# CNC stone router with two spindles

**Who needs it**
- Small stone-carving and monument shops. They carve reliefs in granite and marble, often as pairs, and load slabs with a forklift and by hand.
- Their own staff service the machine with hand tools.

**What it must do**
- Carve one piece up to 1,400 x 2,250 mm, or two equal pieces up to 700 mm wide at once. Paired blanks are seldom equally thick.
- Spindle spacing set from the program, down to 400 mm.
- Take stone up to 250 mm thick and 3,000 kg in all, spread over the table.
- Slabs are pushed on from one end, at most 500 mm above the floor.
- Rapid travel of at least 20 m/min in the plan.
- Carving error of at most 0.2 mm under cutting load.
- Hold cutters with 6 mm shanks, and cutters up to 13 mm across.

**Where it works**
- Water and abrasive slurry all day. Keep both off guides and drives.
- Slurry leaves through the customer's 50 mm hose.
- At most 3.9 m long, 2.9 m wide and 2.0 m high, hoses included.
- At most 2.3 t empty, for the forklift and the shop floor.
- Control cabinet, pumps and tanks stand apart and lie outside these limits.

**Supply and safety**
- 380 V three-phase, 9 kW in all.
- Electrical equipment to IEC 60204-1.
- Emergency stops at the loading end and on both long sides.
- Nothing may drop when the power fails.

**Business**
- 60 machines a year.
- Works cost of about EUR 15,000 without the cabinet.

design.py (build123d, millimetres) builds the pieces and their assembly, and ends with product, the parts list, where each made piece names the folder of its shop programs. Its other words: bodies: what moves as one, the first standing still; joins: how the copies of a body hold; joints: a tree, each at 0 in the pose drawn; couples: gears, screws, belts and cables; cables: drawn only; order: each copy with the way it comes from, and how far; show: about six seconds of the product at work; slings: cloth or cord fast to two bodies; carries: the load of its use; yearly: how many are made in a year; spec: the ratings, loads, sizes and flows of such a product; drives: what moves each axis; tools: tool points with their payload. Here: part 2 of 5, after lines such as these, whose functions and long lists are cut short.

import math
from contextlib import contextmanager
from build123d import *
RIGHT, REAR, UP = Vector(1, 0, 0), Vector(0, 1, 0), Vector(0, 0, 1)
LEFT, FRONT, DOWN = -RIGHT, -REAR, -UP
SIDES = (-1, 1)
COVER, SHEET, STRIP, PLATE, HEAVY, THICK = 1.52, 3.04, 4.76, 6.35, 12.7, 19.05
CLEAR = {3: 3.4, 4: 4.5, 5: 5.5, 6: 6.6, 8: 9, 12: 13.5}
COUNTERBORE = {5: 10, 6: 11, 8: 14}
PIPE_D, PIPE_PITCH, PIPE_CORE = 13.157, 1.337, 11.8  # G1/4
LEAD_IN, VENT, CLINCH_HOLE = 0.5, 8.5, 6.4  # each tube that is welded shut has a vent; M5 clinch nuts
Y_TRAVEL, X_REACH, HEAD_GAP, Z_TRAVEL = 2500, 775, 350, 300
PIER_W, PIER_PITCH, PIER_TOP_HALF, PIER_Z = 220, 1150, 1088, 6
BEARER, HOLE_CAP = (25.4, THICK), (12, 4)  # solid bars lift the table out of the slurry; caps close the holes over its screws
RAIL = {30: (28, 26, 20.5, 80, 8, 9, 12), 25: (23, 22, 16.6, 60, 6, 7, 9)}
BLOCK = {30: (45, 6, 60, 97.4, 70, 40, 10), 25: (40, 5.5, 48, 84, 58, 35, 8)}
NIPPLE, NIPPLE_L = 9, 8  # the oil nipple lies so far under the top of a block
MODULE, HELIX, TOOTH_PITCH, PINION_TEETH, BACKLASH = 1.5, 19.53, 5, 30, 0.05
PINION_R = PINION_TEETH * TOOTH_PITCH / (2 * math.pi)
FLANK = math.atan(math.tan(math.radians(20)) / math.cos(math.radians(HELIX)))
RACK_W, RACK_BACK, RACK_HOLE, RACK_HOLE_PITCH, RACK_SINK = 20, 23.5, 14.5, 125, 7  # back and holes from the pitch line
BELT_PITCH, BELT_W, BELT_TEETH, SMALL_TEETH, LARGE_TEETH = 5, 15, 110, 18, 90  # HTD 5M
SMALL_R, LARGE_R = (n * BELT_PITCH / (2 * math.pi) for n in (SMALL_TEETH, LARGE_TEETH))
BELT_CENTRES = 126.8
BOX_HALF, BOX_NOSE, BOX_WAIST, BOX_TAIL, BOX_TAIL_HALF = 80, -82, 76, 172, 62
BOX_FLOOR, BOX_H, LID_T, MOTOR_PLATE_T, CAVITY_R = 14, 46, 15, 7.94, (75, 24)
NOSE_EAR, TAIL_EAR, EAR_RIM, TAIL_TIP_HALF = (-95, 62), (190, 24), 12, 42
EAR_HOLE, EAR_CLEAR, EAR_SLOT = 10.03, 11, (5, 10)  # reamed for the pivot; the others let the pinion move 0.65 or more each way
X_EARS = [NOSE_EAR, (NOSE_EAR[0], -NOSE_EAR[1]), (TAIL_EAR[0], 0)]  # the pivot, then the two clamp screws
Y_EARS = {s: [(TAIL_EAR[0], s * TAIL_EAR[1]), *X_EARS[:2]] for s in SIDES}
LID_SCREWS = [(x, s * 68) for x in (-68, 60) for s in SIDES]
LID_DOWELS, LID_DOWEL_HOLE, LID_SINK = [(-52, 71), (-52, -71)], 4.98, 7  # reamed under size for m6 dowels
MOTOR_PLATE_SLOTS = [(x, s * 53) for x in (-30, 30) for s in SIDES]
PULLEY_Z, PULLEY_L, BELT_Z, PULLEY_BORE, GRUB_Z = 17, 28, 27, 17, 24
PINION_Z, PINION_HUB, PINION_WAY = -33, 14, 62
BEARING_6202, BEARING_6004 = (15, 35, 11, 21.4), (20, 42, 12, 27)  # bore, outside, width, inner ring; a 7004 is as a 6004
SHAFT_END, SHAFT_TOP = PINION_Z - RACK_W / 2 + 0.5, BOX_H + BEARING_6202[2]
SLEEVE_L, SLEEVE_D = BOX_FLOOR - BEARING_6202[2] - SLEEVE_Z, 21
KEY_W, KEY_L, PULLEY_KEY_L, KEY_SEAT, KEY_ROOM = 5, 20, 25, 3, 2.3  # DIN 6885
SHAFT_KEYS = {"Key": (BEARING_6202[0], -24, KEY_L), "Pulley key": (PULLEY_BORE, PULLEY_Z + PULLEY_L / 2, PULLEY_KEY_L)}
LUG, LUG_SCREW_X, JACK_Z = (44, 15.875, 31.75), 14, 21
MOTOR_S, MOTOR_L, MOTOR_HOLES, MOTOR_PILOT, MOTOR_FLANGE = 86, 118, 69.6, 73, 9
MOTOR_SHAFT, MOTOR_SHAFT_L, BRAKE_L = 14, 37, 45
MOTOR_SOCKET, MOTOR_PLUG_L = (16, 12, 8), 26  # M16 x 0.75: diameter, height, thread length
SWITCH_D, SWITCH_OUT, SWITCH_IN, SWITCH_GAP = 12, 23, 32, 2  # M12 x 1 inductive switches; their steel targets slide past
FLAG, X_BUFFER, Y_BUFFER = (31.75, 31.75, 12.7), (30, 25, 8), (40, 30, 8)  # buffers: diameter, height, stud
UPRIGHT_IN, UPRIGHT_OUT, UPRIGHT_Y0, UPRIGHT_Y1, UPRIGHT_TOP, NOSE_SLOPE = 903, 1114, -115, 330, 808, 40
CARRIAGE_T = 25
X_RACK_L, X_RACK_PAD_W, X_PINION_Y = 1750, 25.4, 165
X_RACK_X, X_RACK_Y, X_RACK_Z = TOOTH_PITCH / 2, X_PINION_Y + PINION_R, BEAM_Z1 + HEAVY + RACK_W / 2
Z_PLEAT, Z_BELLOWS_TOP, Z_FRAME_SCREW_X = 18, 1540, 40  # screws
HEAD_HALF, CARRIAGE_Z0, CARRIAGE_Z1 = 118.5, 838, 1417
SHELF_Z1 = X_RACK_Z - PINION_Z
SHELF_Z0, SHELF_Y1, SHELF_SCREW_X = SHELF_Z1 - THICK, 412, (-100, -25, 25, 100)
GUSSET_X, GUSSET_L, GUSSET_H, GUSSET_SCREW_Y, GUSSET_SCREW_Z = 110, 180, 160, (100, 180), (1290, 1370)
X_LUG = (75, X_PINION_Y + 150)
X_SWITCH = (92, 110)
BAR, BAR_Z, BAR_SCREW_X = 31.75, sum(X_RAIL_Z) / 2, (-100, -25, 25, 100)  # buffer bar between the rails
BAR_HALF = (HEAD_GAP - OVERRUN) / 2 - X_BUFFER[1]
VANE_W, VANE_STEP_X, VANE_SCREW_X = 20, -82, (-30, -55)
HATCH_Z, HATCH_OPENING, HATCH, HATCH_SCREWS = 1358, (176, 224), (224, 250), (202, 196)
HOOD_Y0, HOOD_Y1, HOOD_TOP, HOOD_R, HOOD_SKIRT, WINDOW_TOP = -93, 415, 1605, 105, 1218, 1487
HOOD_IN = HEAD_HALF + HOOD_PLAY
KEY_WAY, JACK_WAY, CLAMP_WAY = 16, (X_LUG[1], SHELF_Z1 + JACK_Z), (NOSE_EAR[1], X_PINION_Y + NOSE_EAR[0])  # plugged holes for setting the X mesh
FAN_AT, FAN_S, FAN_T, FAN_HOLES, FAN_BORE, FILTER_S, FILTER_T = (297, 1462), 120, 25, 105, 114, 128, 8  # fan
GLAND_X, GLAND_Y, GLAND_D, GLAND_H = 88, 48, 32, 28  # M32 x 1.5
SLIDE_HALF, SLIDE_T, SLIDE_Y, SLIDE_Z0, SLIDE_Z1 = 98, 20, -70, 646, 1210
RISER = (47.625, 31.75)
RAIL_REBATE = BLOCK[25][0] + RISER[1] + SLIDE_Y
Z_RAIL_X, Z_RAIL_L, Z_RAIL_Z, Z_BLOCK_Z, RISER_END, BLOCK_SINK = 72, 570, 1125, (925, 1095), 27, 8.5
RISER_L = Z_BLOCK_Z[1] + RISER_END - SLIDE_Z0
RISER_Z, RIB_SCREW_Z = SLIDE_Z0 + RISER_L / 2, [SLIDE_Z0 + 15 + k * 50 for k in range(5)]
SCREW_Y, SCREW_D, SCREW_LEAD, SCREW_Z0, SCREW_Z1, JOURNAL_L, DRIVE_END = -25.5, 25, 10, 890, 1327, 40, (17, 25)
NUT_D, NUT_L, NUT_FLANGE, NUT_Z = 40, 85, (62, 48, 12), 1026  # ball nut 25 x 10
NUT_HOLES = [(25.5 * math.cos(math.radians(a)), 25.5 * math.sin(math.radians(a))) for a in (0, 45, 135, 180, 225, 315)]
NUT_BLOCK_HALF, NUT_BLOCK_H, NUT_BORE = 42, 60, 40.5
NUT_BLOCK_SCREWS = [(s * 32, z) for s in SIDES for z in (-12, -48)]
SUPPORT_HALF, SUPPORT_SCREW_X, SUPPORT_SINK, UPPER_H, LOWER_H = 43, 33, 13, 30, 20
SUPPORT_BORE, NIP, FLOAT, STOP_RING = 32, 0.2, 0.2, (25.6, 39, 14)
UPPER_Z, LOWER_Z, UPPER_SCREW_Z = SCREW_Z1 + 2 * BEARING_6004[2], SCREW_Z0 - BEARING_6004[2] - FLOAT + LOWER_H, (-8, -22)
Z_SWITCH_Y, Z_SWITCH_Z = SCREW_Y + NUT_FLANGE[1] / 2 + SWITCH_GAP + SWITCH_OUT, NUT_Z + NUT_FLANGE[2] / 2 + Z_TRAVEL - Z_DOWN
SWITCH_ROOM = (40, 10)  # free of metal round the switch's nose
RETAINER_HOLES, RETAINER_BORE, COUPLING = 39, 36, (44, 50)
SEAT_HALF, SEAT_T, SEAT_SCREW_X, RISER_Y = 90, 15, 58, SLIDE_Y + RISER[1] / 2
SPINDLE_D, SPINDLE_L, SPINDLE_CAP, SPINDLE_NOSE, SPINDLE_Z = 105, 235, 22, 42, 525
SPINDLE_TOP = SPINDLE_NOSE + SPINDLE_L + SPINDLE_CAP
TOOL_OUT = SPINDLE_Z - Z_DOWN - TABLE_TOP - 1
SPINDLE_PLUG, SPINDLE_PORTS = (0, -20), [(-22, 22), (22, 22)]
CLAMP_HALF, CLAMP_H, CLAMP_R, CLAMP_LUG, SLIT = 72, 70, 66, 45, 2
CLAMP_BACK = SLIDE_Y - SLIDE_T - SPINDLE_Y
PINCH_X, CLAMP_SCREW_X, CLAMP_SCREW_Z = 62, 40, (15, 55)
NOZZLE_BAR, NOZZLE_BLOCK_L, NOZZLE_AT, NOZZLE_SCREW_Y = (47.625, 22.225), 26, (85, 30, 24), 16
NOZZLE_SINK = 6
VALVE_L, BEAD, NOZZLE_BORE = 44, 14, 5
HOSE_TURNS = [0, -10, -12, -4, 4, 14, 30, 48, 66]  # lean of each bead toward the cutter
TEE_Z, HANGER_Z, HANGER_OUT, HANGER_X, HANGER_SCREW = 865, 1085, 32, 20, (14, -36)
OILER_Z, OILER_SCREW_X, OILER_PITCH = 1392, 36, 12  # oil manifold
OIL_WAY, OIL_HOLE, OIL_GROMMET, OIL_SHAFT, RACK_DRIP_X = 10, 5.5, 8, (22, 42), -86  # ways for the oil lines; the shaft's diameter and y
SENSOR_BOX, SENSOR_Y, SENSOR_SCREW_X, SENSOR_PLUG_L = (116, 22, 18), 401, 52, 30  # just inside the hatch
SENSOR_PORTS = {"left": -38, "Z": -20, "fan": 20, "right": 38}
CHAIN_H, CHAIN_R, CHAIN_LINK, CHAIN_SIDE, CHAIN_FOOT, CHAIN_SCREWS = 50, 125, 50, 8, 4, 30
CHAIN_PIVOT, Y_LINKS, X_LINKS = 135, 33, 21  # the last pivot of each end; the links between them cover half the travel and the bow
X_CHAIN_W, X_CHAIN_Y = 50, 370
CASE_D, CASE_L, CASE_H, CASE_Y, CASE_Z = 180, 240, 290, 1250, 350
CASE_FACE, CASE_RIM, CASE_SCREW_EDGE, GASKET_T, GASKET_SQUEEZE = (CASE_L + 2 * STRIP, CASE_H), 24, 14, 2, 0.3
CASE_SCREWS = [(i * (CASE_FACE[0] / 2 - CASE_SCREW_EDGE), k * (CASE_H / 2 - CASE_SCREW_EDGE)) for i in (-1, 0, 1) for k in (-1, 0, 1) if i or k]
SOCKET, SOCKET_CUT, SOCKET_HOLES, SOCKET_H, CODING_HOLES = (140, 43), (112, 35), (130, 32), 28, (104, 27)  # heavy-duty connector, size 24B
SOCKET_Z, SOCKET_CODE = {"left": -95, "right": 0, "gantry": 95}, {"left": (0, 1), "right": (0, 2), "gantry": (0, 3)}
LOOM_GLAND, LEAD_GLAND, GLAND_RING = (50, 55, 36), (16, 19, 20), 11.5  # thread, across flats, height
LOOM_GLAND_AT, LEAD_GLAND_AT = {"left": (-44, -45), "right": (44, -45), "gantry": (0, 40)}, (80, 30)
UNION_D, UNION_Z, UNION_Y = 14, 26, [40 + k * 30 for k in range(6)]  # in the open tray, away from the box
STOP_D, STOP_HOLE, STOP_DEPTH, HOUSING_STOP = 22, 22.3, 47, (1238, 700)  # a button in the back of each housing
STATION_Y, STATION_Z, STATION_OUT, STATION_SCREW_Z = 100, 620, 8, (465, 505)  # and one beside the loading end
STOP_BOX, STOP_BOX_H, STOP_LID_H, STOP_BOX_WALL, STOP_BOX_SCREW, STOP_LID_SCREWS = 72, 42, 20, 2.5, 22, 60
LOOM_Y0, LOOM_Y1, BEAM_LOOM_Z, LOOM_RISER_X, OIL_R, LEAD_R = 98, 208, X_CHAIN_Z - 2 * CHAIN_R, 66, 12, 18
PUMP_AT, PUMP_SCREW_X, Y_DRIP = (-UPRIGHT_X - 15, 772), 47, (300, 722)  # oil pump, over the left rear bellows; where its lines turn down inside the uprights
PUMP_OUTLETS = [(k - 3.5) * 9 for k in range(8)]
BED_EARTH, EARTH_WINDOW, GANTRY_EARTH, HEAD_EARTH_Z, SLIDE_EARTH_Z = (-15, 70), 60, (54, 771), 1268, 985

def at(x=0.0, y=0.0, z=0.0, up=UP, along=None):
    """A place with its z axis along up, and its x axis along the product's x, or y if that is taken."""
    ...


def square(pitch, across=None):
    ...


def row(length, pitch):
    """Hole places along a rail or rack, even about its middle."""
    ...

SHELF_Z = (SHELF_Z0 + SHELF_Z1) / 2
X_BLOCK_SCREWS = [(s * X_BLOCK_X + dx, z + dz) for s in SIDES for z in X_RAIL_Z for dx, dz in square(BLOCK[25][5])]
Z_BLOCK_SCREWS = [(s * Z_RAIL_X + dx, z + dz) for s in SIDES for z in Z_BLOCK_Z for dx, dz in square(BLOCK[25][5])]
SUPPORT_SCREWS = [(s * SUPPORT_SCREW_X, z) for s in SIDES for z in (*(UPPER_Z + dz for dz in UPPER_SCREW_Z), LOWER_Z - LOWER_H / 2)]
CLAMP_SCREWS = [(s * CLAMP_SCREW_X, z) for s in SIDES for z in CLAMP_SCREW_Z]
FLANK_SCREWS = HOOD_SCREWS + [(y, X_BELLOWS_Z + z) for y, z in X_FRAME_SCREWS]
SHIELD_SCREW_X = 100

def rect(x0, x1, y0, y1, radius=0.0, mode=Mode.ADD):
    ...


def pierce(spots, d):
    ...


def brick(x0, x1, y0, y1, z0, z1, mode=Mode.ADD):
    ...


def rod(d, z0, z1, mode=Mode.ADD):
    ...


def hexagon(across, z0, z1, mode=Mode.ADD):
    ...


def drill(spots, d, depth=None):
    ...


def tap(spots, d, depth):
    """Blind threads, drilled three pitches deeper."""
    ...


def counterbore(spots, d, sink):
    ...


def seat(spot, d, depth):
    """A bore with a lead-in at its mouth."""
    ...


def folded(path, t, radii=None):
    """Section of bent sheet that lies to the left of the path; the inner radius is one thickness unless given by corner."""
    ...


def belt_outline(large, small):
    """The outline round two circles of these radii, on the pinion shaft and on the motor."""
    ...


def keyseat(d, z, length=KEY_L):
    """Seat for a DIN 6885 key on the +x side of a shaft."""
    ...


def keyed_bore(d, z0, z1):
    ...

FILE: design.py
def make_connector_panel():
    with BuildPart() as panel:
        with BuildSketch():
            Rectangle(CASE_D, CASE_H)
            with Locations(*[(0, z) for z in SOCKET_Z.values()]):
                RectangleRounded(*SOCKET_CUT, 3, mode=Mode.SUBTRACT)
                pierce(square(*SOCKET_HOLES), 4)
        extrude(amount=-STRIP)
    return panel.part


def make_gland_plate():
    with BuildPart() as plate:
        with BuildSketch():
            Rectangle(CASE_D, CASE_H)
            pierce(LOOM_GLAND_AT.values(), LOOM_GLAND[0] + 0.4)
        extrude(amount=-STRIP)
    return plate.part


def case_face(hole, window):
    with BuildSketch(mode=Mode.PRIVATE) as face:
        Rectangle(*CASE_FACE)
        pierce(CASE_SCREWS, hole)
        if window:
            RectangleRounded(*(side - 2 * CASE_RIM for side in CASE_FACE), 8, mode=Mode.SUBTRACT)
    return face.sketch


def make_connector_rim():
    with BuildPart() as rim:
        extrude(case_face(5, True), STRIP)
    return rim.part


def make_cover_gasket():
    with BuildPart() as gasket:
        extrude(case_face(CLEAR[5], True), GASKET_T)
    return gasket.part


def make_connector_cover():
    with BuildPart() as cover:
        extrude(case_face(CLEAR[5], False), SHEET)
    return cover.part


def make_stop_bracket():
    """Joggled past the ledge strip."""
    low, high = (z - STATION_Z for z in STATION_SCREW_Z)
    path = [(0, low - 15), (0, high + 20), (-STATION_OUT, high + 40), (-STATION_OUT, STOP_BOX / 2)]
    with BuildPart() as bracket:
        extrude(Plane.XZ * folded(path, SHEET), STOP_BOX / 2, both=True)
        drill([at(0, 0, z, LEFT) for z in (low, high)], CLEAR[6])
        drill([at(0, s * STOP_BOX_SCREW, 0, LEFT) for s in SIDES], 4)
    return bracket.part


# Reduction box, the same on all four rack drives
def make_box_body():
    nose, tip = NOSE_EAR[0] - EAR_RIM, TAIL_EAR[0] + EAR_RIM
    flank = [(BOX_WAIST, BOX_HALF), (BELT_CENTRES, BOX_TAIL_HALF), (BOX_TAIL, BOX_TAIL_HALF)]
    other = [(x, -y) for x, y in flank]
    with BuildPart() as box:
        with BuildSketch() as floor:
            Polygon((nose, -BOX_HALF), *other, (tip, -TAIL_TIP_HALF), (tip, TAIL_TIP_HALF), *flank[::-1], (nose, BOX_HALF), align=None)
            ends = floor.vertices().group_by(Axis.X)
            fillet(ends[0] + ends[2] + ends[-1], EAR_RIM)
        extrude(amount=BOX_H)
        for x0, x1 in ((nose, BOX_NOSE), (BOX_TAIL, tip)):  # the mounting ears are as thick as the floor
            brick(x0, x1, -BOX_HALF, BOX_HALF, BOX_FLOOR, BOX_H, Mode.SUBTRACT)
        extrude(Plane.XY.offset(BOX_FLOOR) * belt_outline(*CAVITY_R), BOX_H, dir=UP, mode=Mode.SUBTRACT)
        seat((0, 0, BOX_FLOOR), *BEARING_6202[1:3])
        Hole(14.5)
        drill([ears[0] for ears in (X_EARS, *Y_EARS.values())], EAR_HOLE)
        drill([X_EARS[1]], EAR_CLEAR)
        with BuildSketch():
            with Locations(X_EARS[2]):
                SlotCenterToCenter(*EAR_SLOT, rotation=90)
        extrude(amount=BOX_FLOOR, mode=Mode.SUBTRACT)
        tap([(x, y, BOX_H) for x, y in LID_SCREWS] + [(BELT_CENTRES + x, y, BOX_H) for x, y in MOTOR_PLATE_SLOTS], 6, 15)
        drill([(x, y, BOX_H) for x, y in LID_DOWELS], LID_DOWEL_HOLE, 10)
    return box.part


def make_box_lid():
    with BuildPart() as lid:
        with BuildSketch():
            rect(BOX_NOSE, BOX_WAIST, -BOX_HALF, BOX_HALF, 3)
        extrude(amount=LID_T)
        seat(at(up=DOWN), *BEARING_6202[1:3])
        Hole(14.5)
        counterbore([(x, y, LID_T) for x, y in LID_SCREWS], 6, LID_SINK)
        drill([(x, y, 0) for x, y in LID_DOWELS], 5.03)
    return lid.part


def make_motor_plate():
    """Slides on the box to tighten the belt."""
    with BuildPart() as plate:
        with BuildSketch():
            RectangleRounded(MOTOR_S + 6, 2 * BOX_TAIL_HALF + 4, 6)
            pierce([(0, 0)], MOTOR_PILOT + 0.3)
            pierce(square(MOTOR_HOLES), 6)
            with Locations(*MOTOR_PLATE_SLOTS):
                SlotCenterToCenter(5, 7, mode=Mode.SUBTRACT)
        extrude(amount=MOTOR_PLATE_T)
    return plate.part


def shaft_steps():
    """Diameter and ends of each step: pinion seat f6, bearing seat m5, collar, pulley seat f6, bearing seat m5."""
    bore, _, width, _ = BEARING_6202
    levels = [SHAFT_END, BOX_FLOOR - width, BOX_FLOOR, PULLEY_Z, PULLEY_Z + PULLEY_L, SHAFT_TOP]
    return list(zip((bore - 0.02, bore + 0.01, 20, PULLEY_BORE - 0.02, bore + 0.01), levels, levels[1:]))


def make_pinion_shaft():
    with BuildPart() as shaft:
        for step in shaft_steps():
            rod(*step)
        rims = shaft.edges().filter_by(GeomType.CIRCLE).sort_by(Axis.Z)
        chamfer([rims[0], rims[-1]], LEAD_IN)
        for key in SHAFT_KEYS.values():
            keyseat(*key)
        tap([at(0, 0, SHAFT_END, DOWN)], 6, 12)
    return shaft.part


def make_pinion_sleeve():
    with BuildPart() as sleeve:
        rod(SLEEVE_D, 0, SLEEVE_L)
        Hole(BEARING_6202[0] / 2 + 0.25)
    return sleeve.part


def make_jack_lug():
    with BuildPart() as lug:
        Box(*LUG, align=(Align.CENTER, Align.CENTER, Align.MIN))
        drill([(s * LUG_SCREW_X, 0, 0) for s in SIDES], CLEAR[6])
        drill([at(0, 0, JACK_Z, REAR)], 8)
    return lug.part


# Head
def make_carriage_plate():
    middle = CARRIAGE_T / 2
    with BuildPart() as plate, Locations((0, 0, -Z_RAIL_Z)):
        brick(-HEAD_HALF, HEAD_HALF, 0, CARRIAGE_T, CARRIAGE_Z0, CARRIAGE_Z1)
        for s in SIDES:  # rail seats, each with a shoulder
            brick(s * (Z_RAIL_X - RAIL[25][0] / 2), s * HEAD_HALF, 0, RAIL_REBATE, CARRIAGE_Z0, CARRIAGE_Z1, Mode.SUBTRACT)
        drill([at(s * Z_RAIL_X, 0, Z_RAIL_Z + z, FRONT) for s in SIDES for z in row(Z_RAIL_L, RAIL[25][3])], 6)
        drill([at(x, 0, z, FRONT) for x, z in SUPPORT_SCREWS], 6)
        counterbore([at(x, 0, z, FRONT) for x, z in X_BLOCK_SCREWS + [(s * GUSSET_X, z) for s in SIDES for z in GUSSET_SCREW_Z]], 6, 12)
        counterbore([at(x, 0, SHELF_Z, FRONT) for x in SHELF_SCREW_X], 8, 11)
        tap([at(s * SEAT_SCREW_X, middle, CARRIAGE_Z1) for s in SIDES], 8, 18)
        tap([at(s * SHIELD_SCREW_X, middle, CARRIAGE_Z0, DOWN) for s in SIDES], 6, 14)
        tap([at(s * HEAD_HALF, y, z, RIGHT * s) for s in SIDES for y, z in FLANK_SCREWS if y < CARRIAGE_T], 5, 13)
        drill([at(0, 0, Z_SWITCH_Z, FRONT)], SWITCH_D)
        drill([at(0, 0, Z_SWITCH_Z, FRONT)], *SWITCH_ROOM)
        tap([at(x, CARRIAGE_T, BAR_Z, REAR) for x in BAR_SCREW_X], 8, 15.5)
        tap([at(x, CARRIAGE_T, z, REAR) for x, z in ((-OILER_SCREW_X, OILER_Z), (OILER_SCREW_X, OILER_Z), (0, HEAD_EARTH_Z))], 5, 12)
    return plate.part


def make_shelf():
    """Carries the X drive over the beam."""
    with BuildPart() as shelf:
        with BuildSketch():
            rect(-HEAD_HALF, HEAD_HALF, CARRIAGE_T, SHELF_Y1)
            for s in SIDES:  # cable ways
                rect(s * 40, s * 104, X_CHAIN_Y - 24, X_CHAIN_Y + 24, 10, Mode.SUBTRACT)
            pierce([(0, OIL_SHAFT[1])], OIL_SHAFT[0])
            pierce([(RACK_DRIP_X, X_RACK_Y)], OIL_HOLE)
            pierce([(0, X_PINION_Y)], PINION_WAY)
            pierce([(-x, X_PINION_Y + y) for y, x in X_EARS], 8)
            pierce([(X_LUG[0], X_LUG[1] + s * LUG_SCREW_X) for s in SIDES], 6)
            pierce([(x, X_SWITCH[1]) for x in VANE_SCREW_X], 6)
            pierce([(x, X_CHAIN_Y + y) for x, y in square(CHAIN_SCREWS)], 5)
            pierce([(s * X_SWITCH[0], X_SWITCH[1]) for s in SIDES], SWITCH_D)
        extrude(amount=THICK)
        counterbore([at(s * GUSSET_X, y, 0, DOWN) for s in SIDES for y in GUSSET_SCREW_Y], 6, 7)
        tap([at(x, CARRIAGE_T, THICK / 2, FRONT) for x in SHELF_SCREW_X], 8, 19)
        tap([(s * SENSOR_SCREW_X, SENSOR_Y, THICK) for s in SIDES], 3, 9)
        tap([at(s * HEAD_HALF, y, z - SHELF_Z0, RIGHT * s) for s in SIDES for y, z in FLANK_SCREWS if y > CARRIAGE_T], 5, 13)
    return shelf.part


def make_gusset():
    with BuildPart() as gusset:
        with BuildSketch():
            Polygon((0, 0), (GUSSET_L, 0), (GUSSET_L, 25), (25, GUSSET_H), (0, GUSSET_H), align=None)
        extrude(amount=HEAVY / 2, both=True)
        tap([at(y - CARRIAGE_T, 0, 0, FRONT) for y in GUSSET_SCREW_Y] + [at(0, z - SHELF_Z1, 0, LEFT) for z in GUSSET_SCREW_Z], 6, 15)
    return gusset.part


def make_buffer_bar():
    with BuildPart() as bar:
        Box(2 * BAR_HALF, BAR, BAR)
        drill([at(x, 0, 0, REAR) for x in BAR_SCREW_X], CLEAR[8])
        drill([(0, NIPPLE - BAR / 2, 0)], OIL_WAY)
        tap([at(s * BAR_HALF, 0, 0, RIGHT * s) for s in SIDES], X_BUFFER[2], 13)
    return bar.part


def make_collision_vane():
    """Reaches from the right head under the left head's switch, before their buffers meet."""
    low = -SWITCH_OUT - SWITCH_GAP
    path = [(VANE_SCREW_X[0] + 12, 0), (VANE_STEP_X, 0), (VANE_STEP_X, low), (X_SWITCH[0] - HEAD_GAP, low)]
    with BuildPart() as vane:
        extrude(Plane.XZ * folded(path, SHEET), VANE_W / 2, both=True)
        drill([(x, 0, 0) for x in VANE_SCREW_X], CLEAR[6])
    return vane.part


def make_upper_support():
    """The outer rings stand proud of it, so that the retainer clamps them."""
    with BuildPart() as support:
        brick(-SUPPORT_HALF, SUPPORT_HALF, SCREW_Y, -SCREW_Y, -UPPER_H, -NIP)
        seat((0, 0, -NIP), BEARING_6004[1], 2 * BEARING_6004[2] - NIP)
        Hole(SUPPORT_BORE / 2)
        tap([(x, y, -NIP) for x, y in square(RETAINER_HOLES)], 4, 10)
        counterbore([at(s * SUPPORT_SCREW_X, SCREW_Y, z, FRONT) for s in SIDES for z in UPPER_SCREW_Z], 6, SUPPORT_SINK)
    return support.part


def make_bearing_retainer():
    with BuildPart() as retainer:
        with BuildSketch():
            RectangleRounded(RETAINER_HOLES + 16, RETAINER_HOLES + 11, 4)
            pierce([(0, 0)], RETAINER_BORE)
            pierce(square(RETAINER_HOLES), CLEAR[4])
        extrude(amount=STRIP)
    return retainer.part


def make_lower_support():
    """Its bearing floats between the shoulder and the retainer."""
    with BuildPart() as support:
        brick(-SUPPORT_HALF, SUPPORT_HALF, SCREW_Y, -SCREW_Y, -LOWER_H, 0)
        seat(at(0, 0, -LOWER_H, DOWN), BEARING_6004[1], BEARING_6004[2] + 2 * FLOAT)
        Hole(SUPPORT_BORE / 2)
        tap([at(x, y, -LOWER_H, DOWN) for x, y in square(RETAINER_HOLES)], 4, 10)
        counterbore([at(s * SUPPORT_SCREW_X, SCREW_Y, -LOWER_H / 2, FRONT) for s in SIDES], 6, SUPPORT_SINK)
    return support.part


def make_nut_housing():
    """The nut has room in the bore: it finds the screw's line at the foot of the travel, and its flange is tightened there."""
    with BuildPart() as housing:
        brick(-NUT_BLOCK_HALF, NUT_BLOCK_HALF, SLIDE_Y - SCREW_Y, NUT_FLANGE[1] / 2, -NUT_BLOCK_H, 0)
        seat((0, 0, 0), NUT_BORE, NUT_BLOCK_H)
        tap([(x, y, 0) for x, y in NUT_HOLES], 6, 15)
        tap([at(x, SLIDE_Y - SCREW_Y, z, FRONT) for x, z in NUT_BLOCK_SCREWS], 8, 17)
    return housing.part


def make_motor_seat():
    with BuildPart() as plate:
        with BuildSketch():
            rect(-SEAT_HALF, SEAT_HALF, -MOTOR_S / 2, CARRIAGE_T - SCREW_Y, 4)
            pierce(square(MOTOR_HOLES), 6)
            pierce([(s * SEAT_SCREW_X, CARRIAGE_T / 2 - SCREW_Y) for s in SIDES], CLEAR[8])
            pierce([(s * Z_RAIL_X, 12) for s in SIDES], OIL_HOLE)  # oil drips on the rails through these
        extrude(amount=SEAT_T)
        seat((0, 0, SEAT_T), MOTOR_PILOT + 0.1, SEAT_T)
    return plate.part


def make_splash_shield():
    with BuildPart() as shield:
        with BuildSketch():
            rect(-HEAD_HALF, HEAD_HALF, SLIDE_Y + 2, CARRIAGE_T, 3)
            with Locations(*[(s * Z_RAIL_X, RISER_Y) for s in SIDES]):
                RectangleRounded(RISER[0] + 4, RISER[1] + 4, 2, mode=Mode.SUBTRACT)
            pierce([(s * SHIELD_SCREW_X, CARRIAGE_T / 2) for s in SIDES], CLEAR[6])
        extrude(amount=-STRIP)
    return shield.part


def make_riser():
    """Runs from the guide blocks down to the slide's foot; two of them make the slide a channel."""
    with BuildPart() as riser:
        Box(*RISER, RISER_L)
        drill([at(x - Z_RAIL_X, 0, z - RISER_Z, FRONT) for x, z in Z_BLOCK_SCREWS if x > 0], CLEAR[6])
        drill([at(0, 0, z - RISER_Z, FRONT) for z in RIB_SCREW_Z], 8)
    return riser.part


def make_slide():
    with BuildPart() as slide, Locations((0, 0, -SLIDE_Z0)):
        brick(-SLIDE_HALF, SLIDE_HALF, 0, SLIDE_T, SLIDE_Z0, SLIDE_Z1)
        counterbore([at(x, 0, z, FRONT) for x, z in Z_BLOCK_SCREWS], 6, BLOCK_SINK)
        counterbore([at(x, 0, NUT_Z + z, FRONT) for x, z in NUT_BLOCK_SCREWS], 8, 9)
        counterbore([at(s * Z_RAIL_X, 0, z, FRONT) for s in SIDES for z in RIB_SCREW_Z], 8, 9)
        drill([at(0, 0, NUT_Z + NUT_FLANGE[2] / 2, FRONT)], OIL_WAY)
        counterbore([at(x, SLIDE_T, SLIDE_Z0 + z, REAR) for x, z in CLAMP_SCREWS], 8, 9)
        drill([at(HANGER_X + s * HANGER_SCREW[0], 0, HANGER_Z + HANGER_SCREW[1], FRONT) for s in SIDES], 5)
        tap([at(0, 0, SLIDE_EARTH_Z, FRONT)], 5, 10)
        tap([at(0, 0, TEE_Z - 13, FRONT)], 4, 11)
        tap([at(s * Z_FRAME_SCREW_X, SLIDE_T / 2, SLIDE_Z1) for s in SIDES], 5, 13)
    return slide.part


def clamp_outline():
    with BuildSketch(mode=Mode.PRIVATE) as outline:
        rect(-CLAMP_HALF, CLAMP_HALF, -CLAMP_LUG, CLAMP_BACK, 2)
        Circle(CLAMP_R)
        fillet(outline.vertices().sort_by_distance((0, -CLAMP_R, 0))[:2], 12)
    return outline.sketch


def make_spindle_clamp():
    with BuildPart() as clamp:
        extrude(clamp_outline(), CLAMP_H)
        seat((0, 0, CLAMP_H), SPINDLE_D, CLAMP_H)
        brick(0, CLAMP_HALF, -SLIT / 2, SLIT / 2, 0, CLAMP_H, Mode.SUBTRACT)
        with Locations(*[at(PINCH_X, 0, z, FRONT) for z in CLAMP_SCREW_Z]):
            rod(CLEAR[8], 0, CLAMP_LUG, Mode.SUBTRACT)
        tap([at(PINCH_X, SLIT / 2, z, FRONT) for z in CLAMP_SCREW_Z], 8, 16)
        tap([at(x, CLAMP_BACK, z, REAR) for x, z in CLAMP_SCREWS], 8, 17)
        tap([at(s * CLAMP_HALF, NOZZLE_AT[1] + k * NOZZLE_SCREW_Y, NOZZLE_AT[2], RIGHT * s) for s in SIDES for k in SIDES], 5, 12)
    return clamp.part


def make_nozzle_block():
    port = NOZZLE_AT[0] - CLAMP_HALF
    with BuildPart() as block:
        brick(-port, NOZZLE_BLOCK_L - port, -NOZZLE_BAR[0] / 2, NOZZLE_BAR[0] / 2, -NOZZLE_BAR[1] / 2, NOZZLE_BAR[1] / 2)
        Hole(PIPE_D / 2)  # G1/4 right through
        counterbore([at(NOZZLE_BLOCK_L - port, s * NOZZLE_SCREW_Y, 0, RIGHT) for s in SIDES], 5, NOZZLE_SINK)
    return block.part


def make_conduit_hanger():
    with BuildPart() as hanger:
        extrude(Plane.YZ * folded([(0, HANGER_SCREW[1] - 12), (0, 0), (-HANGER_OUT - 25, 0)], SHEET), 25, both=True)
        fillet(hanger.edges().filter_by(Axis.Z).group_by(Axis.Y)[0], 20)
        drill([(0, -HANGER_OUT, 0)], GLAND_D + 0.4)
        drill([at(s * HANGER_SCREW[0], 0, HANGER_SCREW[1], FRONT) for s in SIDES], CLEAR[5])
    return hanger.part


def make_z_bellows_frame():
    with BuildPart() as frame:
        brick(-SLIDE_HALF, SLIDE_HALF, -Z_PLEAT / 2, Z_PLEAT / 2, 0, STRIP)
        with Locations(*[(s * Z_FRAME_SCREW_X, 0, STRIP) for s in SIDES]):
            CounterSinkHole(CLEAR[5] / 2, 5.6, counter_sink_angle=90)
    return frame.part


def make_hood_ledge():
    with BuildPart() as ledge:
        brick(-SLIDE_HALF + 10, SLIDE_HALF - 10, HOOD_Y0 + COVER - SLIDE_Y + SLIDE_T / 2, Z_PLEAT / 2, 0, SHEET)
        drill([(s * Z_FRAME_SCREW_X, 0, 0) for s in SIDES], CLINCH_HOLE)
    return ledge.part


def make_hood_side():
    corners = [(HOOD_Y0, CARRIAGE_Z0), (CARRIAGE_T - 2, CARRIAGE_Z0), (CARRIAGE_T - 2, HOOD_SKIRT), (HOOD_Y1, HOOD_SKIRT), (HOOD_Y1, HOOD_TOP), (HOOD_Y0, HOOD_TOP)]
    with BuildPart() as side:
        with BuildSketch() as outline:
            with Locations((0, -HOOD_TOP)):
                Polygon(*corners, align=None)
                pierce(FLANK_SCREWS, 6.5)
                pierce([JACK_WAY], KEY_WAY)
                with Locations(FAN_AT):
                    pierce([(0, 0)], FAN_BORE)
                    pierce(square(FAN_HOLES), CLEAR[4])
            fillet(outline.vertices().sort_by_distance((HOOD_Y1, 0, 0))[0], HOOD_R)
            fillet(outline.vertices().sort_by_distance((HOOD_Y0, 0, 0))[0], 2 * COVER)
        extrude(amount=COVER / 2, both=True)
    return side.part


def make_hood_wrap():
    path = [(HOOD_Y1, HOOD_SKIRT - HOOD_TOP), (HOOD_Y1, 0), (HOOD_Y0, 0), (HOOD_Y0, CARRIAGE_Z0 - HOOD_TOP)]
    with BuildPart() as wrap:
        extrude(Plane.YZ * folded(path, COVER, {1: HOOD_R - COVER}), HOOD_IN, both=True)
        with BuildSketch(Plane.XZ.offset(-HOOD_Y0)):  # window for the slide
            rect(-SLIDE_HALF - 2, SLIDE_HALF + 2, SLIDE_Z0 - HOOD_TOP, WINDOW_TOP - HOOD_TOP, 3)
        extrude(amount=5, both=True, mode=Mode.SUBTRACT)
        drill([(s * GLAND_X, GLAND_Y, 0) for s in SIDES], GLAND_D + 0.4, 5)
        drill([CLAMP_WAY], KEY_WAY, 5)
        with BuildSketch(Plane(at(0, HOOD_Y1, HATCH_Z - HOOD_TOP, REAR))):
            RectangleRounded(*HATCH_OPENING, 12)
            with Locations(*square(*HATCH_SCREWS)):
                Circle(CLINCH_HOLE / 2)
        extrude(amount=5, both=True, mode=Mode.SUBTRACT)
    return wrap.part


def make_hood_hatch():
    """Opens on the X motor, the box's rear clamp screw, the jack screw's lock nut and the plugs of the switches and the fan."""
    with BuildPart() as hatch:
        with BuildSketch():
            RectangleRounded(*HATCH, 8)
            pierce(square(*HATCH_SCREWS), CLEAR[5])
        extrude(amount=COVER)
    return hatch.part


# Standard parts
def make_cap_screw(d, length):
    head, key = {3: (5.5, 2.5), 4: (7, 3), 5: (8.5, 4), 6: (10, 5), 8: (13, 6), 12: (18, 10)}[d]
    with BuildPart() as screw:
        rod(d, -length, 0)
        rod(head, 0, d)
        hexagon(key, 0.45 * d, d, Mode.SUBTRACT)
    return screw.part


def make_button_screw(d, length):
    head, height, key = {4: (7.6, 2.2, 2.5), 5: (9.5, 2.75, 3), 6: (10.5, 3.3, 4)}[d]
    with BuildPart() as screw:
        rod(head, 0, height)
        fillet(screw.edges().sort_by(Axis.Z)[-1], 0.85 * height)
        rod(d, -length, 0)
        hexagon(key, 0.4 * height, height, Mode.SUBTRACT)
    return screw.part


def make_countersunk_screw(d, length):
    with BuildPart() as screw:
        rod(d, -length, 0)
        Cone(d / 2, 1.12 * d, 0.62 * d, align=(Align.CENTER, Align.CENTER, Align.MAX))
        hexagon(0.6 * d, -0.45 * d, 0, Mode.SUBTRACT)
    return screw.part


def make_set_screw(d, length):
    with BuildPart() as screw:
        rod(d, -length, 0)
        hexagon(d / 2, -d / 2, 0, Mode.SUBTRACT)
    return screw.part


def make_pivot_screw():
    with BuildPart() as screw:
        rod(8, -13, 0)
        rod(9.98, 0, 16)
        rod(16, 16, 23)
        hexagon(5, 18.8, 23, Mode.SUBTRACT)
    return screw.part


def make_nut(d, across, height):
    with BuildPart() as nut:
        hexagon(across, 0, height)
        Hole(d / 2)
    return nut.part


def make_clinch_nut():
    with BuildPart() as nut:
        rod(8.7, 0, 2)
        rod(CLINCH_HOLE, -0.9, 0)
        Hole(2.5)
    return nut.part


def make_filter_nut():
    with BuildPart() as nut:
        hexagon(7, 0, 3.2)
        rod(6.2, 0, 5)
        Hole(2)
    return nut.part


def make_ring(bore, outside, height):
    with BuildPart() as ring:
        rod(outside, 0, height)
        Hole(bore / 2)
    return ring.part


def make_dowel(d, length):
    with BuildPart() as dowel:
        rod(d, 0, length)
        chamfer(dowel.edges().filter_by(GeomType.CIRCLE), d / 10)
    return dowel.part


def make_circlip(groove, t, lug, back, hole, wide, gap):
    """DIN 471, sprung into its groove."""
    inner, across = groove / 2, (gap + wide) / 2
    with BuildPart() as clip:
        with BuildSketch() as flat:
            with Locations((0, 0.2 * back)):
                Circle(inner + 0.8 * back)
            with Locations(*[(s * across, -0.6 * inner) for s in SIDES]):
                Rectangle(wide, inner + lug, align=(Align.CENTER, Align.MAX))
            Circle(inner + lug, mode=Mode.INTERSECT)
            Circle(inner, mode=Mode.SUBTRACT)
            Rectangle(gap, inner + 2 * lug, align=(Align.CENTER, Align.MAX), mode=Mode.SUBTRACT)
            fillet(flat.vertices(), 0.15 * back)
            pierce([(s * across, -math.sqrt((inner + lug - hole) ** 2 - across**2)) for s in SIDES], hole)
        extrude(amount=t)
    return clip.part


def make_key(length=KEY_L):
    with BuildPart() as key:
        with BuildSketch():
            SlotOverall(length, KEY_W)
        extrude(amount=KEY_W)
    return key.part


def make_inner_ring(bearing):
    return make_ring(bearing[0], bearing[3], bearing[2])


def make_outer_ring(bearing):
    _, outside, width, inner = bearing
    with BuildPart() as ring:
        add(make_ring(inner + 0.2, outside, width))
        for z in (0, width - 0.3):  # the seals lie back
            rod(outside - 6, z, z + 0.3, Mode.SUBTRACT)
    return ring.part


# Guides and gearing, bought
def rail_section(size, play):
    half, high, waist = RAIL[size][0] / 2 + play, RAIL[size][1], RAIL[size][2] / 2 + play
    flank = [(half, 0), (half, 0.45 * high), (waist, 0.58 * high), (waist, 0.68 * high), (half, 0.8 * high), (half, 0.95 * high + play), (half - 0.05 * high, high + play)]
    with BuildSketch(Plane.YZ, mode=Mode.PRIVATE) as section:
        Polygon(*flank, *[(-y, z) for y, z in flank[::-1]], align=None)
    return section.sketch


def make_rail(size, length):
    _, high, _, pitch, screw, hole, sink = RAIL[size]
    with BuildPart() as rail:
        extrude(rail_section(size, 0), length / 2, both=True)
        with Locations(*[(x, 0, high) for x in row(length, pitch)]):
            CounterBoreHole(hole / 2, COUNTERBORE[screw] / 2, sink, high)
    return rail.part

def make_guide_block(size):
    high, gap, width, length, steel, holes, deep = BLOCK[size]
    with BuildPart() as block:
        brick(-steel / 2, steel / 2, -width / 2, width / 2, gap, high)
        brick(-length / 2, length / 2, 1 - width / 2, width / 2 - 1, gap, high - 2)  # end caps with wipers
        with Locations(at(length / 2, 0, high - NIPPLE, RIGHT)):
            rod(7, 0, NIPPLE_L)
        extrude(rail_section(size, 0.15), length, both=True, mode=Mode.SUBTRACT)
        drill([(x, y, high) for x, y in square(holes)], RAIL[size][4], deep)
    return block.part


def make_rack(length):
    """Pitch line along x, teeth toward +y, with a gap at the middle."""
    slope, count, outline = math.tan(FLANK), int(length / 2 / TOOTH_PITCH) + 2, []
    for k in range(-count, count + 1):
        for side, y in ((-1, MODULE), (-1, -1.25 * MODULE), (1, -1.25 * MODULE), (1, MODULE)):
            outline.append((k * TOOTH_PITCH + side * (TOOTH_PITCH / 4 + y * slope), y))
    with BuildPart() as rack:
        with BuildSketch():
            Polygon((outline[0][0], -RACK_BACK), (outline[-1][0], -RACK_BACK), *outline[::-1], align=None)
        extrude(amount=RACK_W / 2 / math.cos(math.radians(HELIX)), dir=(math.tan(math.radians(HELIX)), 0, 1), both=True)
        Box(length, 4 * RACK_BACK, 2 * RACK_W, mode=Mode.INTERSECT)
        counterbore([(x, -RACK_HOLE, RACK_W / 2) for x in row(length, RACK_HOLE_PITCH)], 6, RACK_SINK)
    return rack.part


def make_pinion():
    radii = (PINION_R - 1.25 * MODULE, PINION_R, PINION_R + MODULE)
    twist = RACK_W * math.tan(math.radians(HELIX)) / PINION_R

    def flank(tooth, side):
        points = []
        for r in radii:
            roll = math.acos(min(1, PINION_R * math.cos(FLANK) / r))
            half = (TOOTH_PITCH / 2 - BACKLASH) / (2 * PINION_R) + math.tan(FLANK) - FLANK - math.tan(roll) + roll
            angle = 2 * math.pi * tooth / PINION_TEETH + side * half - twist / 2
            points.append((r * math.sin(angle), -r * math.cos(angle)))
        return points

    with BuildPart() as pinion:
        with BuildSketch(Plane.XY.offset(-RACK_W / 2), mode=Mode.PRIVATE) as teeth:
            with BuildLine():
                for k in range(PINION_TEETH):
                    rising, falling = flank(k, -1), flank(k, 1)
                    ThreePointArc(*rising)
                    Line(rising[2], falling[2])
                    ThreePointArc(*falling)
                    Line(falling[0], flank(k + 1, -1)[0])
            make_face()
        add(Solid.extrude_linear_with_rotation(teeth.sketch.face(), (0, 0, -RACK_W / 2), (0, 0, RACK_W), math.degrees(twist)))
        rod(32, RACK_W / 2, RACK_W / 2 + PINION_HUB)
        keyed_bore(BEARING_6202[0], -RACK_W, RACK_W + PINION_HUB)
    return pinion.part


def make_pulley(teeth, bore, hub, flanged, grub, grub_ways):
    outside, face = teeth * BELT_PITCH / math.pi - 1.14, 2 * (BELT_Z - PULLEY_Z)
    with BuildPart() as pulley:
        with BuildSketch():
            Circle(outside / 2)
            with PolarLocations(outside / 2, teeth):
                SlotOverall(4.4, 3.3, mode=Mode.SUBTRACT)
        extrude(amount=face)
        rod(hub, face, PULLEY_L)
        if flanged:
            for z in (0, face - 1.5):
                rod(outside + 6, z, z + 1.5)
        with Locations(*[at(0, 0, GRUB_Z, way) for way in grub_ways]):
            rod(grub, 0, hub, Mode.SUBTRACT)
        keyed_bore(bore, 0, PULLEY_L)
    return pulley.part


def make_belt():
    lean = math.asin((LARGE_R - SMALL_R) / BELT_CENTRES)
    wrap, span = LARGE_R * (math.pi / 2 + lean), BELT_CENTRES * math.cos(lean)
    step = (wrap + span + SMALL_R * (math.pi / 2 - lean)) / (BELT_TEETH // 2)
    teeth = []
    for k in range(BELT_TEETH // 2 + 1):
        run = k * step
        straight = min(max(run - wrap, 0), span)
        angle = math.pi - min(run, wrap) / LARGE_R - max(run - wrap - span, 0) / SMALL_R
        x, y, r = (BELT_CENTRES, 0, SMALL_R) if straight == span else (straight * math.cos(lean), -straight * math.sin(lean), LARGE_R)
        teeth += [(x + (r - 1.1) * math.cos(angle), s * (y + (r - 1.1) * math.sin(angle))) for s in (SIDES if 0 < k < BELT_TEETH // 2 else (1,))]
    with BuildPart() as belt:
        with BuildSketch():
            add(belt_outline(LARGE_R + 1.17, SMALL_R + 1.17))
            add(belt_outline(LARGE_R - 0.57, SMALL_R - 0.57), mode=Mode.SUBTRACT)
            with Locations(*teeth):
                Circle(1.5)
        extrude(amount=BELT_W / 2, both=True)
    return belt.part


def motor_socket(length=MOTOR_L):
    return at(-MOTOR_S / 2 - MOTOR_SOCKET[1], 0, 12 - length, LEFT)


def make_motor(brake=0):
    half, length = MOTOR_S / 2, MOTOR_L + brake
    with BuildPart() as motor:
        brick(-half, half, -half, half, -MOTOR_L, 0)
        chamfer(motor.edges().filter_by(Axis.Z), 4)
        for x, y in square(MOTOR_HOLES - 14):  # room for the screw heads
            brick(x, 2 * x, y, 2 * y, -MOTOR_L, -MOTOR_FLANGE, Mode.SUBTRACT)
        rod(MOTOR_PILOT, -length, 2)
        rod(MOTOR_SHAFT + 0.2, -MOTOR_FLANGE, 2, Mode.SUBTRACT)
        drill([(x, y, 0) for x, y in square(MOTOR_HOLES)], 6.5, MOTOR_FLANGE)
        with Locations(*[motor_socket(end) for end in {MOTOR_L, length}]):
            rod(MOTOR_SOCKET[0], -half, 0)
    return motor.part


def make_motor_plug():
    d, _, screwed = MOTOR_SOCKET
    with BuildPart() as plug:
        rod(d + 4, -screwed, 6)
        rod(d, 6, MOTOR_PLUG_L)
        rod(d, -screwed, 0, Mode.SUBTRACT)
    return plug.part


def make_motor_shaft():
    with BuildPart() as shaft:
        rod(MOTOR_SHAFT, 0.2 - MOTOR_FLANGE, MOTOR_SHAFT_L)
        chamfer(shaft.edges().sort_by(Axis.Z)[-1], 0.8)
        keyseat(MOTOR_SHAFT, MOTOR_SHAFT_L - 13)
    return shaft.part


def make_ball_screw():
    # From the shoulder under its fixed bearings; the ball track is left at its outside diameter
    foot, (journal, _, width, _) = SCREW_Z0 - SCREW_Z1, BEARING_6004
    with BuildPart() as screw:
        rod(journal, foot - width - 4, JOURNAL_L)
        rod(journal + 0.01, foot - width, foot)  # m5, for the floating bearing
        rod(SCREW_D, foot, 0)
        rod(DRIVE_END[0], JOURNAL_L, JOURNAL_L + DRIVE_END[1])
        rims = screw.edges().filter_by(GeomType.CIRCLE).sort_by(Axis.Z)
        chamfer([rims[0], rims[-1]], LEAD_IN)
        with Locations((0, 0, foot - width - 1.3)):
            add(make_ring(19, SCREW_D, 1.3), mode=Mode.SUBTRACT)
    return screw.part


def make_ball_nut():
    outside, flats, t = NUT_FLANGE
    with BuildPart() as nut:
        rod(outside, 0, t)
        brick(-outside, outside, -flats / 2, flats / 2, 0, t, Mode.INTERSECT)
        drill([(x, y, 0) for x, y in NUT_HOLES], CLEAR[6])
        rod(NUT_D - 0.03, t - NUT_L, 0)
        with Locations(at(0, -flats / 2, t / 2, FRONT)):
            rod(7, 0, NIPPLE_L)
        Hole(SCREW_D / 2 + 0.2)
    return nut.part


def make_coupling():
    outside, half = COUPLING[0], COUPLING[1] / 2
    with BuildPart() as coupling:
        rod(outside - 4, -8, 8)  # disc pack
        for s, bore in zip(SIDES, (DRIVE_END[0], MOTOR_SHAFT)):
            rod(outside, s * 8, s * half)
            rod(bore, 0, s * half, Mode.SUBTRACT)
            brick(0, outside, -0.75, 0.75, s * 9, s * half, Mode.SUBTRACT)
            with Locations(at(14, 0, s * 17, FRONT)):
                rod(5, -outside, 0, Mode.SUBTRACT)
                rod(CLEAR[5], 0, 6, Mode.SUBTRACT)
                rod(COUNTERBORE[5], 6, outside, Mode.SUBTRACT)
    return coupling.part


# Spindle, from the lower end of its housing
def make_spindle():
    r = SPINDLE_D / 2 - 0.02
    with BuildPart() as spindle:
        with BuildSketch(Plane.XZ):
            Polygon((0, 0), (34, 0), (46, 14), (48, SPINDLE_NOSE), (r - 1, SPINDLE_NOSE), (r, SPINDLE_NOSE + 1), (r, SPINDLE_TOP - SPINDLE_CAP),
                    (r - 1, SPINDLE_TOP - SPINDLE_CAP), (r - 1, SPINDLE_TOP - 2), (r - 3, SPINDLE_TOP), (0, SPINDLE_TOP), align=None)
        revolve(axis=Axis.Z)
        rod(30.2, 0, SPINDLE_TOP - SPINDLE_CAP, Mode.SUBTRACT)
        with Locations((*SPINDLE_PLUG, SPINDLE_TOP)):  # four-pole socket
            brick(-16, 16, -16, 16, 0, 3)
            rod(24, 0, 18)
        with Locations(*[(x, y, SPINDLE_TOP) for x, y in SPINDLE_PORTS]):  # unions of the water jacket
            rod(14, 0, 26)
            rod(8, 14, 26, Mode.SUBTRACT)
        with Locations((0, 0, SPINDLE_TOP)), PolarLocations(r - 10, 4):  # sunk screws of the rear cap
            rod(10, -2, 0, Mode.SUBTRACT)
            rod(4.5, -5, 0, Mode.SUBTRACT)
    return spindle.part


def make_spindle_shaft():
    with BuildPart() as shaft:
        rod(30, -8, SPINDLE_TOP - SPINDLE_CAP - 0.2)
        rod(25, -22, -8)  # M25 x 1.5 and the 16 degree cone of ER20
        with Locations((0, 0, -10)):
            Cone(10, 6.63, 24, mode=Mode.SUBTRACT)
    return shaft.part


def make_collet():
    with BuildPart() as collet:
        with Locations((0, 0, -11)):
            Cone(10, 6.91, 22)
        with Locations((0, 0, -25)):
            Cone(6.5, 10, 6)
        Hole(2.99)
        for turn in (0, 60, 120):
            with Locations(Rot(0, 0, turn)):
                brick(-11, 11, -0.25, 0.25, -28, -4, Mode.SUBTRACT)
    return collet.part


def make_collet_nut():
    with BuildPart() as nut:
        rod(34, -19, -10)
        hexagon(29, -28, -19)
        rod(25, -23, -10, Mode.SUBTRACT)
        with Locations((0, 0, -25)):
            Cone(6.5, 10, 6, mode=Mode.SUBTRACT)
    return nut.part


def make_cutter():
    with BuildPart() as cutter:
        rod(6, 12 - TOOL_OUT, -4)
        with Locations((0, 0, 6 - TOOL_OUT)):
            Cone(0.3, 3, 12)
    return cutter.part


def make_spindle_plug():
    with BuildPart() as plug:
        rod(30, 6, 22)
        rod(25, 22, 62)
        rod(24, 6, 18, Mode.SUBTRACT)
    return plug.part


# Water fittings
def hose_joints():
    spot, joints = Vector(0, 0, VALVE_L), []
    for turn in [*HOSE_TURNS, HOSE_TURNS[-1]]:
        joints.append(Location(spot, (0, turn, 0)))
        spot += Vector(math.sin(math.radians(turn)), 0, math.cos(math.radians(turn))) * BEAD
    return joints


def make_valve():
    with BuildPart() as valve:
        rod(PIPE_D, -9, VALVE_L)
        hexagon(16, 0, 7)
        with Locations(at(0, 0, VALVE_L / 2, REAR)):
            rod(18, -9, 9)
            rod(11, -7, 9, Mode.SUBTRACT)
        Hole(NOZZLE_BORE / 2)
    return valve.part


def make_valve_plug():
    with BuildPart() as plug:
        rod(10.9, -6.9, 12)
        brick(-13, 13, -2.5, 2.5, 10, 19)
        drill([at(up=RIGHT)], NOZZLE_BORE)
    return plug.part


def make_jointed_hose():
    joints = hose_joints()
    with BuildPart() as hose:
        with Locations(*joints[:-1]):
            Cone(8, 4.5, BEAD, align=(Align.CENTER, Align.CENTER, Align.MIN))
        with Locations(*joints[1:]):
            Sphere(6)
        with Locations(*joints):
            rod(NOZZLE_BORE, 0, BEAD, Mode.SUBTRACT)
        with Locations(*joints[1:-1]):
            Sphere(3.5, mode=Mode.SUBTRACT)
    return hose.part


def make_nozzle():
    with BuildPart() as nozzle:
        with Locations((0, 0, 11.5)):
            Cone(8, 3, 29)
        Sphere(6, mode=Mode.SUBTRACT)
        Hole(2)
    return nozzle.part


def make_hose_fitting():
    with BuildPart() as fitting:
        rod(PIPE_D, -7, 0)
        hexagon(16, 0, 5.5)
        rod(13.8, 0, 21)
        rod(8, 2.5, 21, Mode.SUBTRACT)
        Hole(3)
    return fitting.part


def make_hose_tee():
    with BuildPart() as tee:
        brick(-8, 8, -18, 8, -8, 8)
        with Locations(at(up=LEFT), at(up=RIGHT), at(up=REAR)):
            rod(14, 0, 23)
            rod(8, 9, 23, Mode.SUBTRACT)
        drill([at(up=RIGHT)], 6)
        drill([at(0, 5, 0, REAR)], 5.5, 5)
        drill([(0, -13, 0)], CLEAR[4])
    return tee.part


def make_bulkhead_union():
    with BuildPart() as union:
        rod(UNION_D, -22, 14)
        hexagon(17, 0, 5)
        rod(8, -22, -8, Mode.SUBTRACT)
        rod(8, 0, 14, Mode.SUBTRACT)
        Hole(3)
    return union.part


def make_oil_pump():
    with BuildPart() as pump:
        brick(-PUMP_SCREW_X - 9, PUMP_SCREW_X + 9, -12, 12, 0, 5)
        brick(9 - PUMP_SCREW_X, PUMP_SCREW_X - 9, -60, 20, 0, 70)
        with Locations(at(0, 20, 50, REAR)):  # plunger and knob
            rod(8, 0, 40)
            rod(28, 40, 52)
        with Locations(*[at(x, 20, 18, REAR) for x in PUMP_OUTLETS]):
            rod(8, 0, 12)
        drill([(s * PUMP_SCREW_X, 0, 0) for s in SIDES], CLEAR[6])
    return pump.part


def make_oil_manifold():
    with BuildPart() as manifold:
        brick(-OILER_SCREW_X - 8, OILER_SCREW_X + 8, -9, 9, 0, 16)
        with Locations(*[at(k * OILER_PITCH, s * 9, 8, REAR * s) for k in range(-2, 3) for s in SIDES if k or s > 0]):
            rod(9, 0, 10)
        drill([(s * OILER_SCREW_X, 0, 0) for s in SIDES], CLEAR[5])
    return manifold.part


# Electrical parts
def make_home_switch():
    with BuildPart() as switch:
        rod(SWITCH_D, -SWITCH_IN, SWITCH_OUT - 5)
        rod(10.5, 0, SWITCH_OUT)
    return switch.part


def make_fan():
    # Frame and rotor as one
    with BuildPart() as fan:
        with BuildSketch():
            RectangleRounded(FAN_S, FAN_S, 6)
            pierce([(0, 0)], FAN_BORE)
            pierce(square(FAN_HOLES), CLEAR[4])
            Circle(21)
        extrude(amount=-FAN_T)
        with PolarLocations(0, 4, 45):
            brick(20, FAN_BORE / 2 + 1, -2, 2, -FAN_T, 3 - FAN_T)
        with Locations((0, 0, -11)), PolarLocations(36, 7):
            Box(35, 22, 1.5, rotation=(40, 0, 0))
    return fan.part


def make_hole_plug():
    r = KEY_WAY / 2
    with BuildPart() as plug:
        with BuildSketch(Plane.XZ):
            Polygon((0, 0), (r - 1.2, 0), (r - 1.2, -8.7), (r - 0.5, -8.7), (r + 0.36, -COVER - 1), (r - 0.05, -COVER), (r - 0.05, 0), (r + 2, 0), (r + 2, 1.2), (0, 1.5), align=None)
        revolve(axis=Axis.Z)
        with PolarLocations(0, 3):  # slits between six fingers
            brick(-KEY_WAY, KEY_WAY, -0.9, 0.9, -9, -0.4, Mode.SUBTRACT)
    return plug.part


def make_fan_filter():
    with BuildPart() as guard:
        with BuildSketch():
            RectangleRounded(FILTER_S, FILTER_S, 5)
            pierce(square(FAN_HOLES), CLEAR[4])
            with GridLocations(48, 8, 2, 13):
                Rectangle(45, 4, mode=Mode.SUBTRACT)
        extrude(amount=FILTER_T)
    return guard.part


def make_conduit_gland():
    with BuildPart() as gland:
        rod(GLAND_D, -12, 0)
        hexagon(36, 0, 7)
        rod(34, 7, GLAND_H)
        Hole(12.5)
    return gland.part


def gland_holes():
    return [Vector(), *(Vector(GLAND_RING, 0).rotate(Axis.Z, 60 * k) for k in range(6))]


def make_cable_gland(size, leads):
    """Its rubber insert has a hole for each lead."""
    d, across, height = size
    with BuildPart() as gland:
        rod(across - 1, 0, height)
        fillet(gland.edges().sort_by(Axis.Z)[-1], across / 8)
        hexagon(across, 0, 6)
        rod(d, -12, 0)
        for spot, kind in zip(gland_holes(), leads):
            drill([spot], LEADS[kind][0])
    return gland.part


def make_sensor_box():
    with BuildPart() as box:
        with BuildSketch():
            RectangleRounded(*SENSOR_BOX[:2], 4)
            pierce([(s * SENSOR_SCREW_X, 0) for s in SIDES], CLEAR[3])
        extrude(amount=SENSOR_BOX[2])
        rod(12, 0, SENSOR_BOX[2] + 6)  # outlet of its trunk lead
        drill([(x, 0, SENSOR_BOX[2]) for x in SENSOR_PORTS.values()], 8, 8)
    return box.part


def make_sensor_plug():
    with BuildPart() as plug:
        rod(8, -6, SENSOR_PLUG_L)
        rod(10, 0, SENSOR_PLUG_L - 8)
    return plug.part


def make_earth_lug():
    with BuildPart() as lug:
        rod(10, 0, 1)
        brick(0, 12, -2.5, 2.5, 0, 1)
        Hole(2.65)
        with Locations(at(0, 0, 3.3, RIGHT)):
            rod(6, 9, 21)
    return lug.part


def make_grommet(hole, wall, lip):
    with BuildPart() as grommet:
        rod(hole, -wall, 0)
        for z in (0, -wall - 2):
            rod(hole + 2 * lip, z, z + 2)
        Hole(hole / 2 - 2)
    return grommet.part


def make_edge_guard():
    """Rubber channel round the cable window in the cheek."""
    with BuildPart() as guard:
        for grow, z0, z1, mode in ((2, -HEAVY - 1.5, -HEAVY, Mode.ADD), (0, -HEAVY, 0, Mode.ADD), (2, 0, 1.5, Mode.ADD), (-1.5, -2 * HEAVY, HEAVY, Mode.SUBTRACT)):
            with BuildSketch(Plane.XY.offset(z0 + HEAVY / 2)):
                rect(LOOM_Y0 - grow, LOOM_Y1 + grow, -20 - grow, 40, 8 + grow)
                rect(0, UPRIGHT_Y1, 19, 50, mode=Mode.SUBTRACT)
            extrude(amount=z1 - z0, mode=mode)
    return guard.part


def make_loom_strap(width):
    with BuildPart() as strap:
        with BuildSketch(Plane.YZ):
            rect(-width / 2 - 1.4, width / 2 + 1.4, CHAIN_FOOT + 1.6, CHAIN_H - 7.8, 4.4)
            rect(-width / 2, width / 2, CHAIN_FOOT + 3, CHAIN_H - 9.2, 3, Mode.SUBTRACT)
        extrude(amount=2.4, both=True)
    return strap.part


def make_socket():
    # Housing, pin insert and the locking lever along its upper side as one
    half, high = SOCKET_CUT[0] / 2 + 2, SOCKET[1] / 2
    with BuildPart() as socket:
        with BuildSketch():
            RectangleRounded(*SOCKET, 4)
            pierce(square(*SOCKET_HOLES), CLEAR[4])
        extrude(amount=4)
        brick(-half, half, -high, high, 0, SOCKET_H)
        brick(4 - half, half - 4, 5 - high, high - 5, -14, 0)
        brick(-46, 46, -11, 11, SOCKET_H - 16, SOCKET_H, Mode.SUBTRACT)
        with GridLocations(6.7, 10.8, 12, 2):
            rod(2.5, 0, SOCKET_H - 4)
        drill([(x, y, SOCKET_H) for x, y in square(*CODING_HOLES)], 3, 8)
        for s in SIDES:
            brick(s * half, s * (half + 2), -6, high + 20, 14, 26)
        with Locations(at(0, high + 15, 20, RIGHT)):
            rod(8, -half, half)
    return socket.part


def make_coding_pin():
    with BuildPart() as pin:
        rod(3, -6, 0)
        rod(5, 0, 14)
        brick(-3, 3, -0.4, 0.4, 12.5, 14, Mode.SUBTRACT)
    return pin.part


def stop_shell(height):
    """One half of the button's box, with a post in each corner."""
    with BuildSketch(mode=Mode.PRIVATE) as outside:
        RectangleRounded(STOP_BOX, STOP_BOX, 6)
    with BuildSketch(Plane.XY.offset(math.copysign(STOP_BOX_WALL, height)), mode=Mode.PRIVATE) as inside:
        Rectangle(STOP_BOX - 2 * STOP_BOX_WALL, STOP_BOX - 2 * STOP_BOX_WALL)
        pierce(square(STOP_LID_SCREWS), 11)
    extrude(outside.sketch, height)
    extrude(inside.sketch, height, mode=Mode.SUBTRACT)


def make_stop_box():
    with BuildPart() as box:
        stop_shell(STOP_BOX_H)
        drill([(x, y, STOP_BOX_H) for x, y in square(STOP_LID_SCREWS)], 4, 12)
        drill([(s * STOP_BOX_SCREW, 0, 0) for s in SIDES], CLEAR[4])
        drill([at(0, -STOP_BOX / 2, STOP_BOX_H / 2, FRONT)], LEAD_GLAND[0] + 0.4, 5)
    return box.part


def make_stop_box_lid():
    with BuildPart() as lid:
        stop_shell(-STOP_LID_H)
        drill([(x, y, 0) for x, y in square(STOP_LID_SCREWS)], CLEAR[4])
        Hole(STOP_HOLE / 2)
    return lid.part


def make_stop_button():
    with BuildPart() as body:
        rod(STOP_D, -20, 0)
        rod(29.5, 0, 11)
        rod(16.2, -4, 11, Mode.SUBTRACT)
    return body.part


def make_stop_button_head():
    with BuildPart() as head:
        rod(40, 20, 39)
        fillet(head.edges().sort_by(Axis.Z)[-1], 8)
        rod(16, 1, 20)
    return head.part


def make_stop_contacts():
    with BuildPart() as contacts:
        brick(-10, 10, -19, 19, -STOP_DEPTH, -20)
    return contacts.part


def make_chain_end(width):
    """Mounting bracket of a cable chain with its first two links."""
    half = width / 2
    with BuildPart() as end:
        brick(-CHAIN_LINK / 2, CHAIN_LINK / 2, -half - CHAIN_SIDE / 2, half + CHAIN_SIDE / 2, 0, CHAIN_FOOT)
        brick(-6, 6, -8, 8, 0, CHAIN_FOOT + 5.2)  # eye for the strain relief strap
        brick(-2.6, 2.6, -8, 8, CHAIN_FOOT + 1, CHAIN_FOOT + 3, Mode.SUBTRACT)
        for k in range(3):
            for s in SIDES:  # the side plates lap over each other
                with BuildSketch(Plane.XZ.offset(s * (half + k % 2 * CHAIN_SIDE / 2))):
                    with Locations((CHAIN_PIVOT + (k - 2.5) * CHAIN_LINK, CHAIN_H / 2)):
                        SlotCenterToCenter(CHAIN_LINK, CHAIN_H - 2)
                extrude(amount=s * CHAIN_SIDE / 2)
            for z in (2, CHAIN_H - 7) * bool(k):
                brick(k * CHAIN_LINK, k * CHAIN_LINK + 20, -half - CHAIN_SIDE / 2, half + CHAIN_SIDE / 2, z, z + 5)
        drill([(x, y, 0) for x, y in square(CHAIN_SCREWS)], CLEAR[5], CHAIN_FOOT)
    return end.part


# Feet, buffers and bellows
def make_hole_cap():
    with BuildPart() as cap:
        rod(HOLE_CAP[0] + 0.5, -HOLE_CAP[1], 0)
        chamfer(cap.edges().sort_by(Axis.Z)[0], LEAD_IN)
    return cap.part


def make_levelling_foot():
    with BuildPart() as foot:
        rod(60, 0, PIER_Z - 1)
        rod(24, 0, 55)
        hexagon(17, 55, 70)
    return foot.part


def make_buffer(d, height, stud):
    with BuildPart() as buffer:
        rod(d, 0, height)
        fillet(buffer.edges().sort_by(Axis.Z)[-1], 3)
        rod(stud, -10, 0)
    return buffer.part
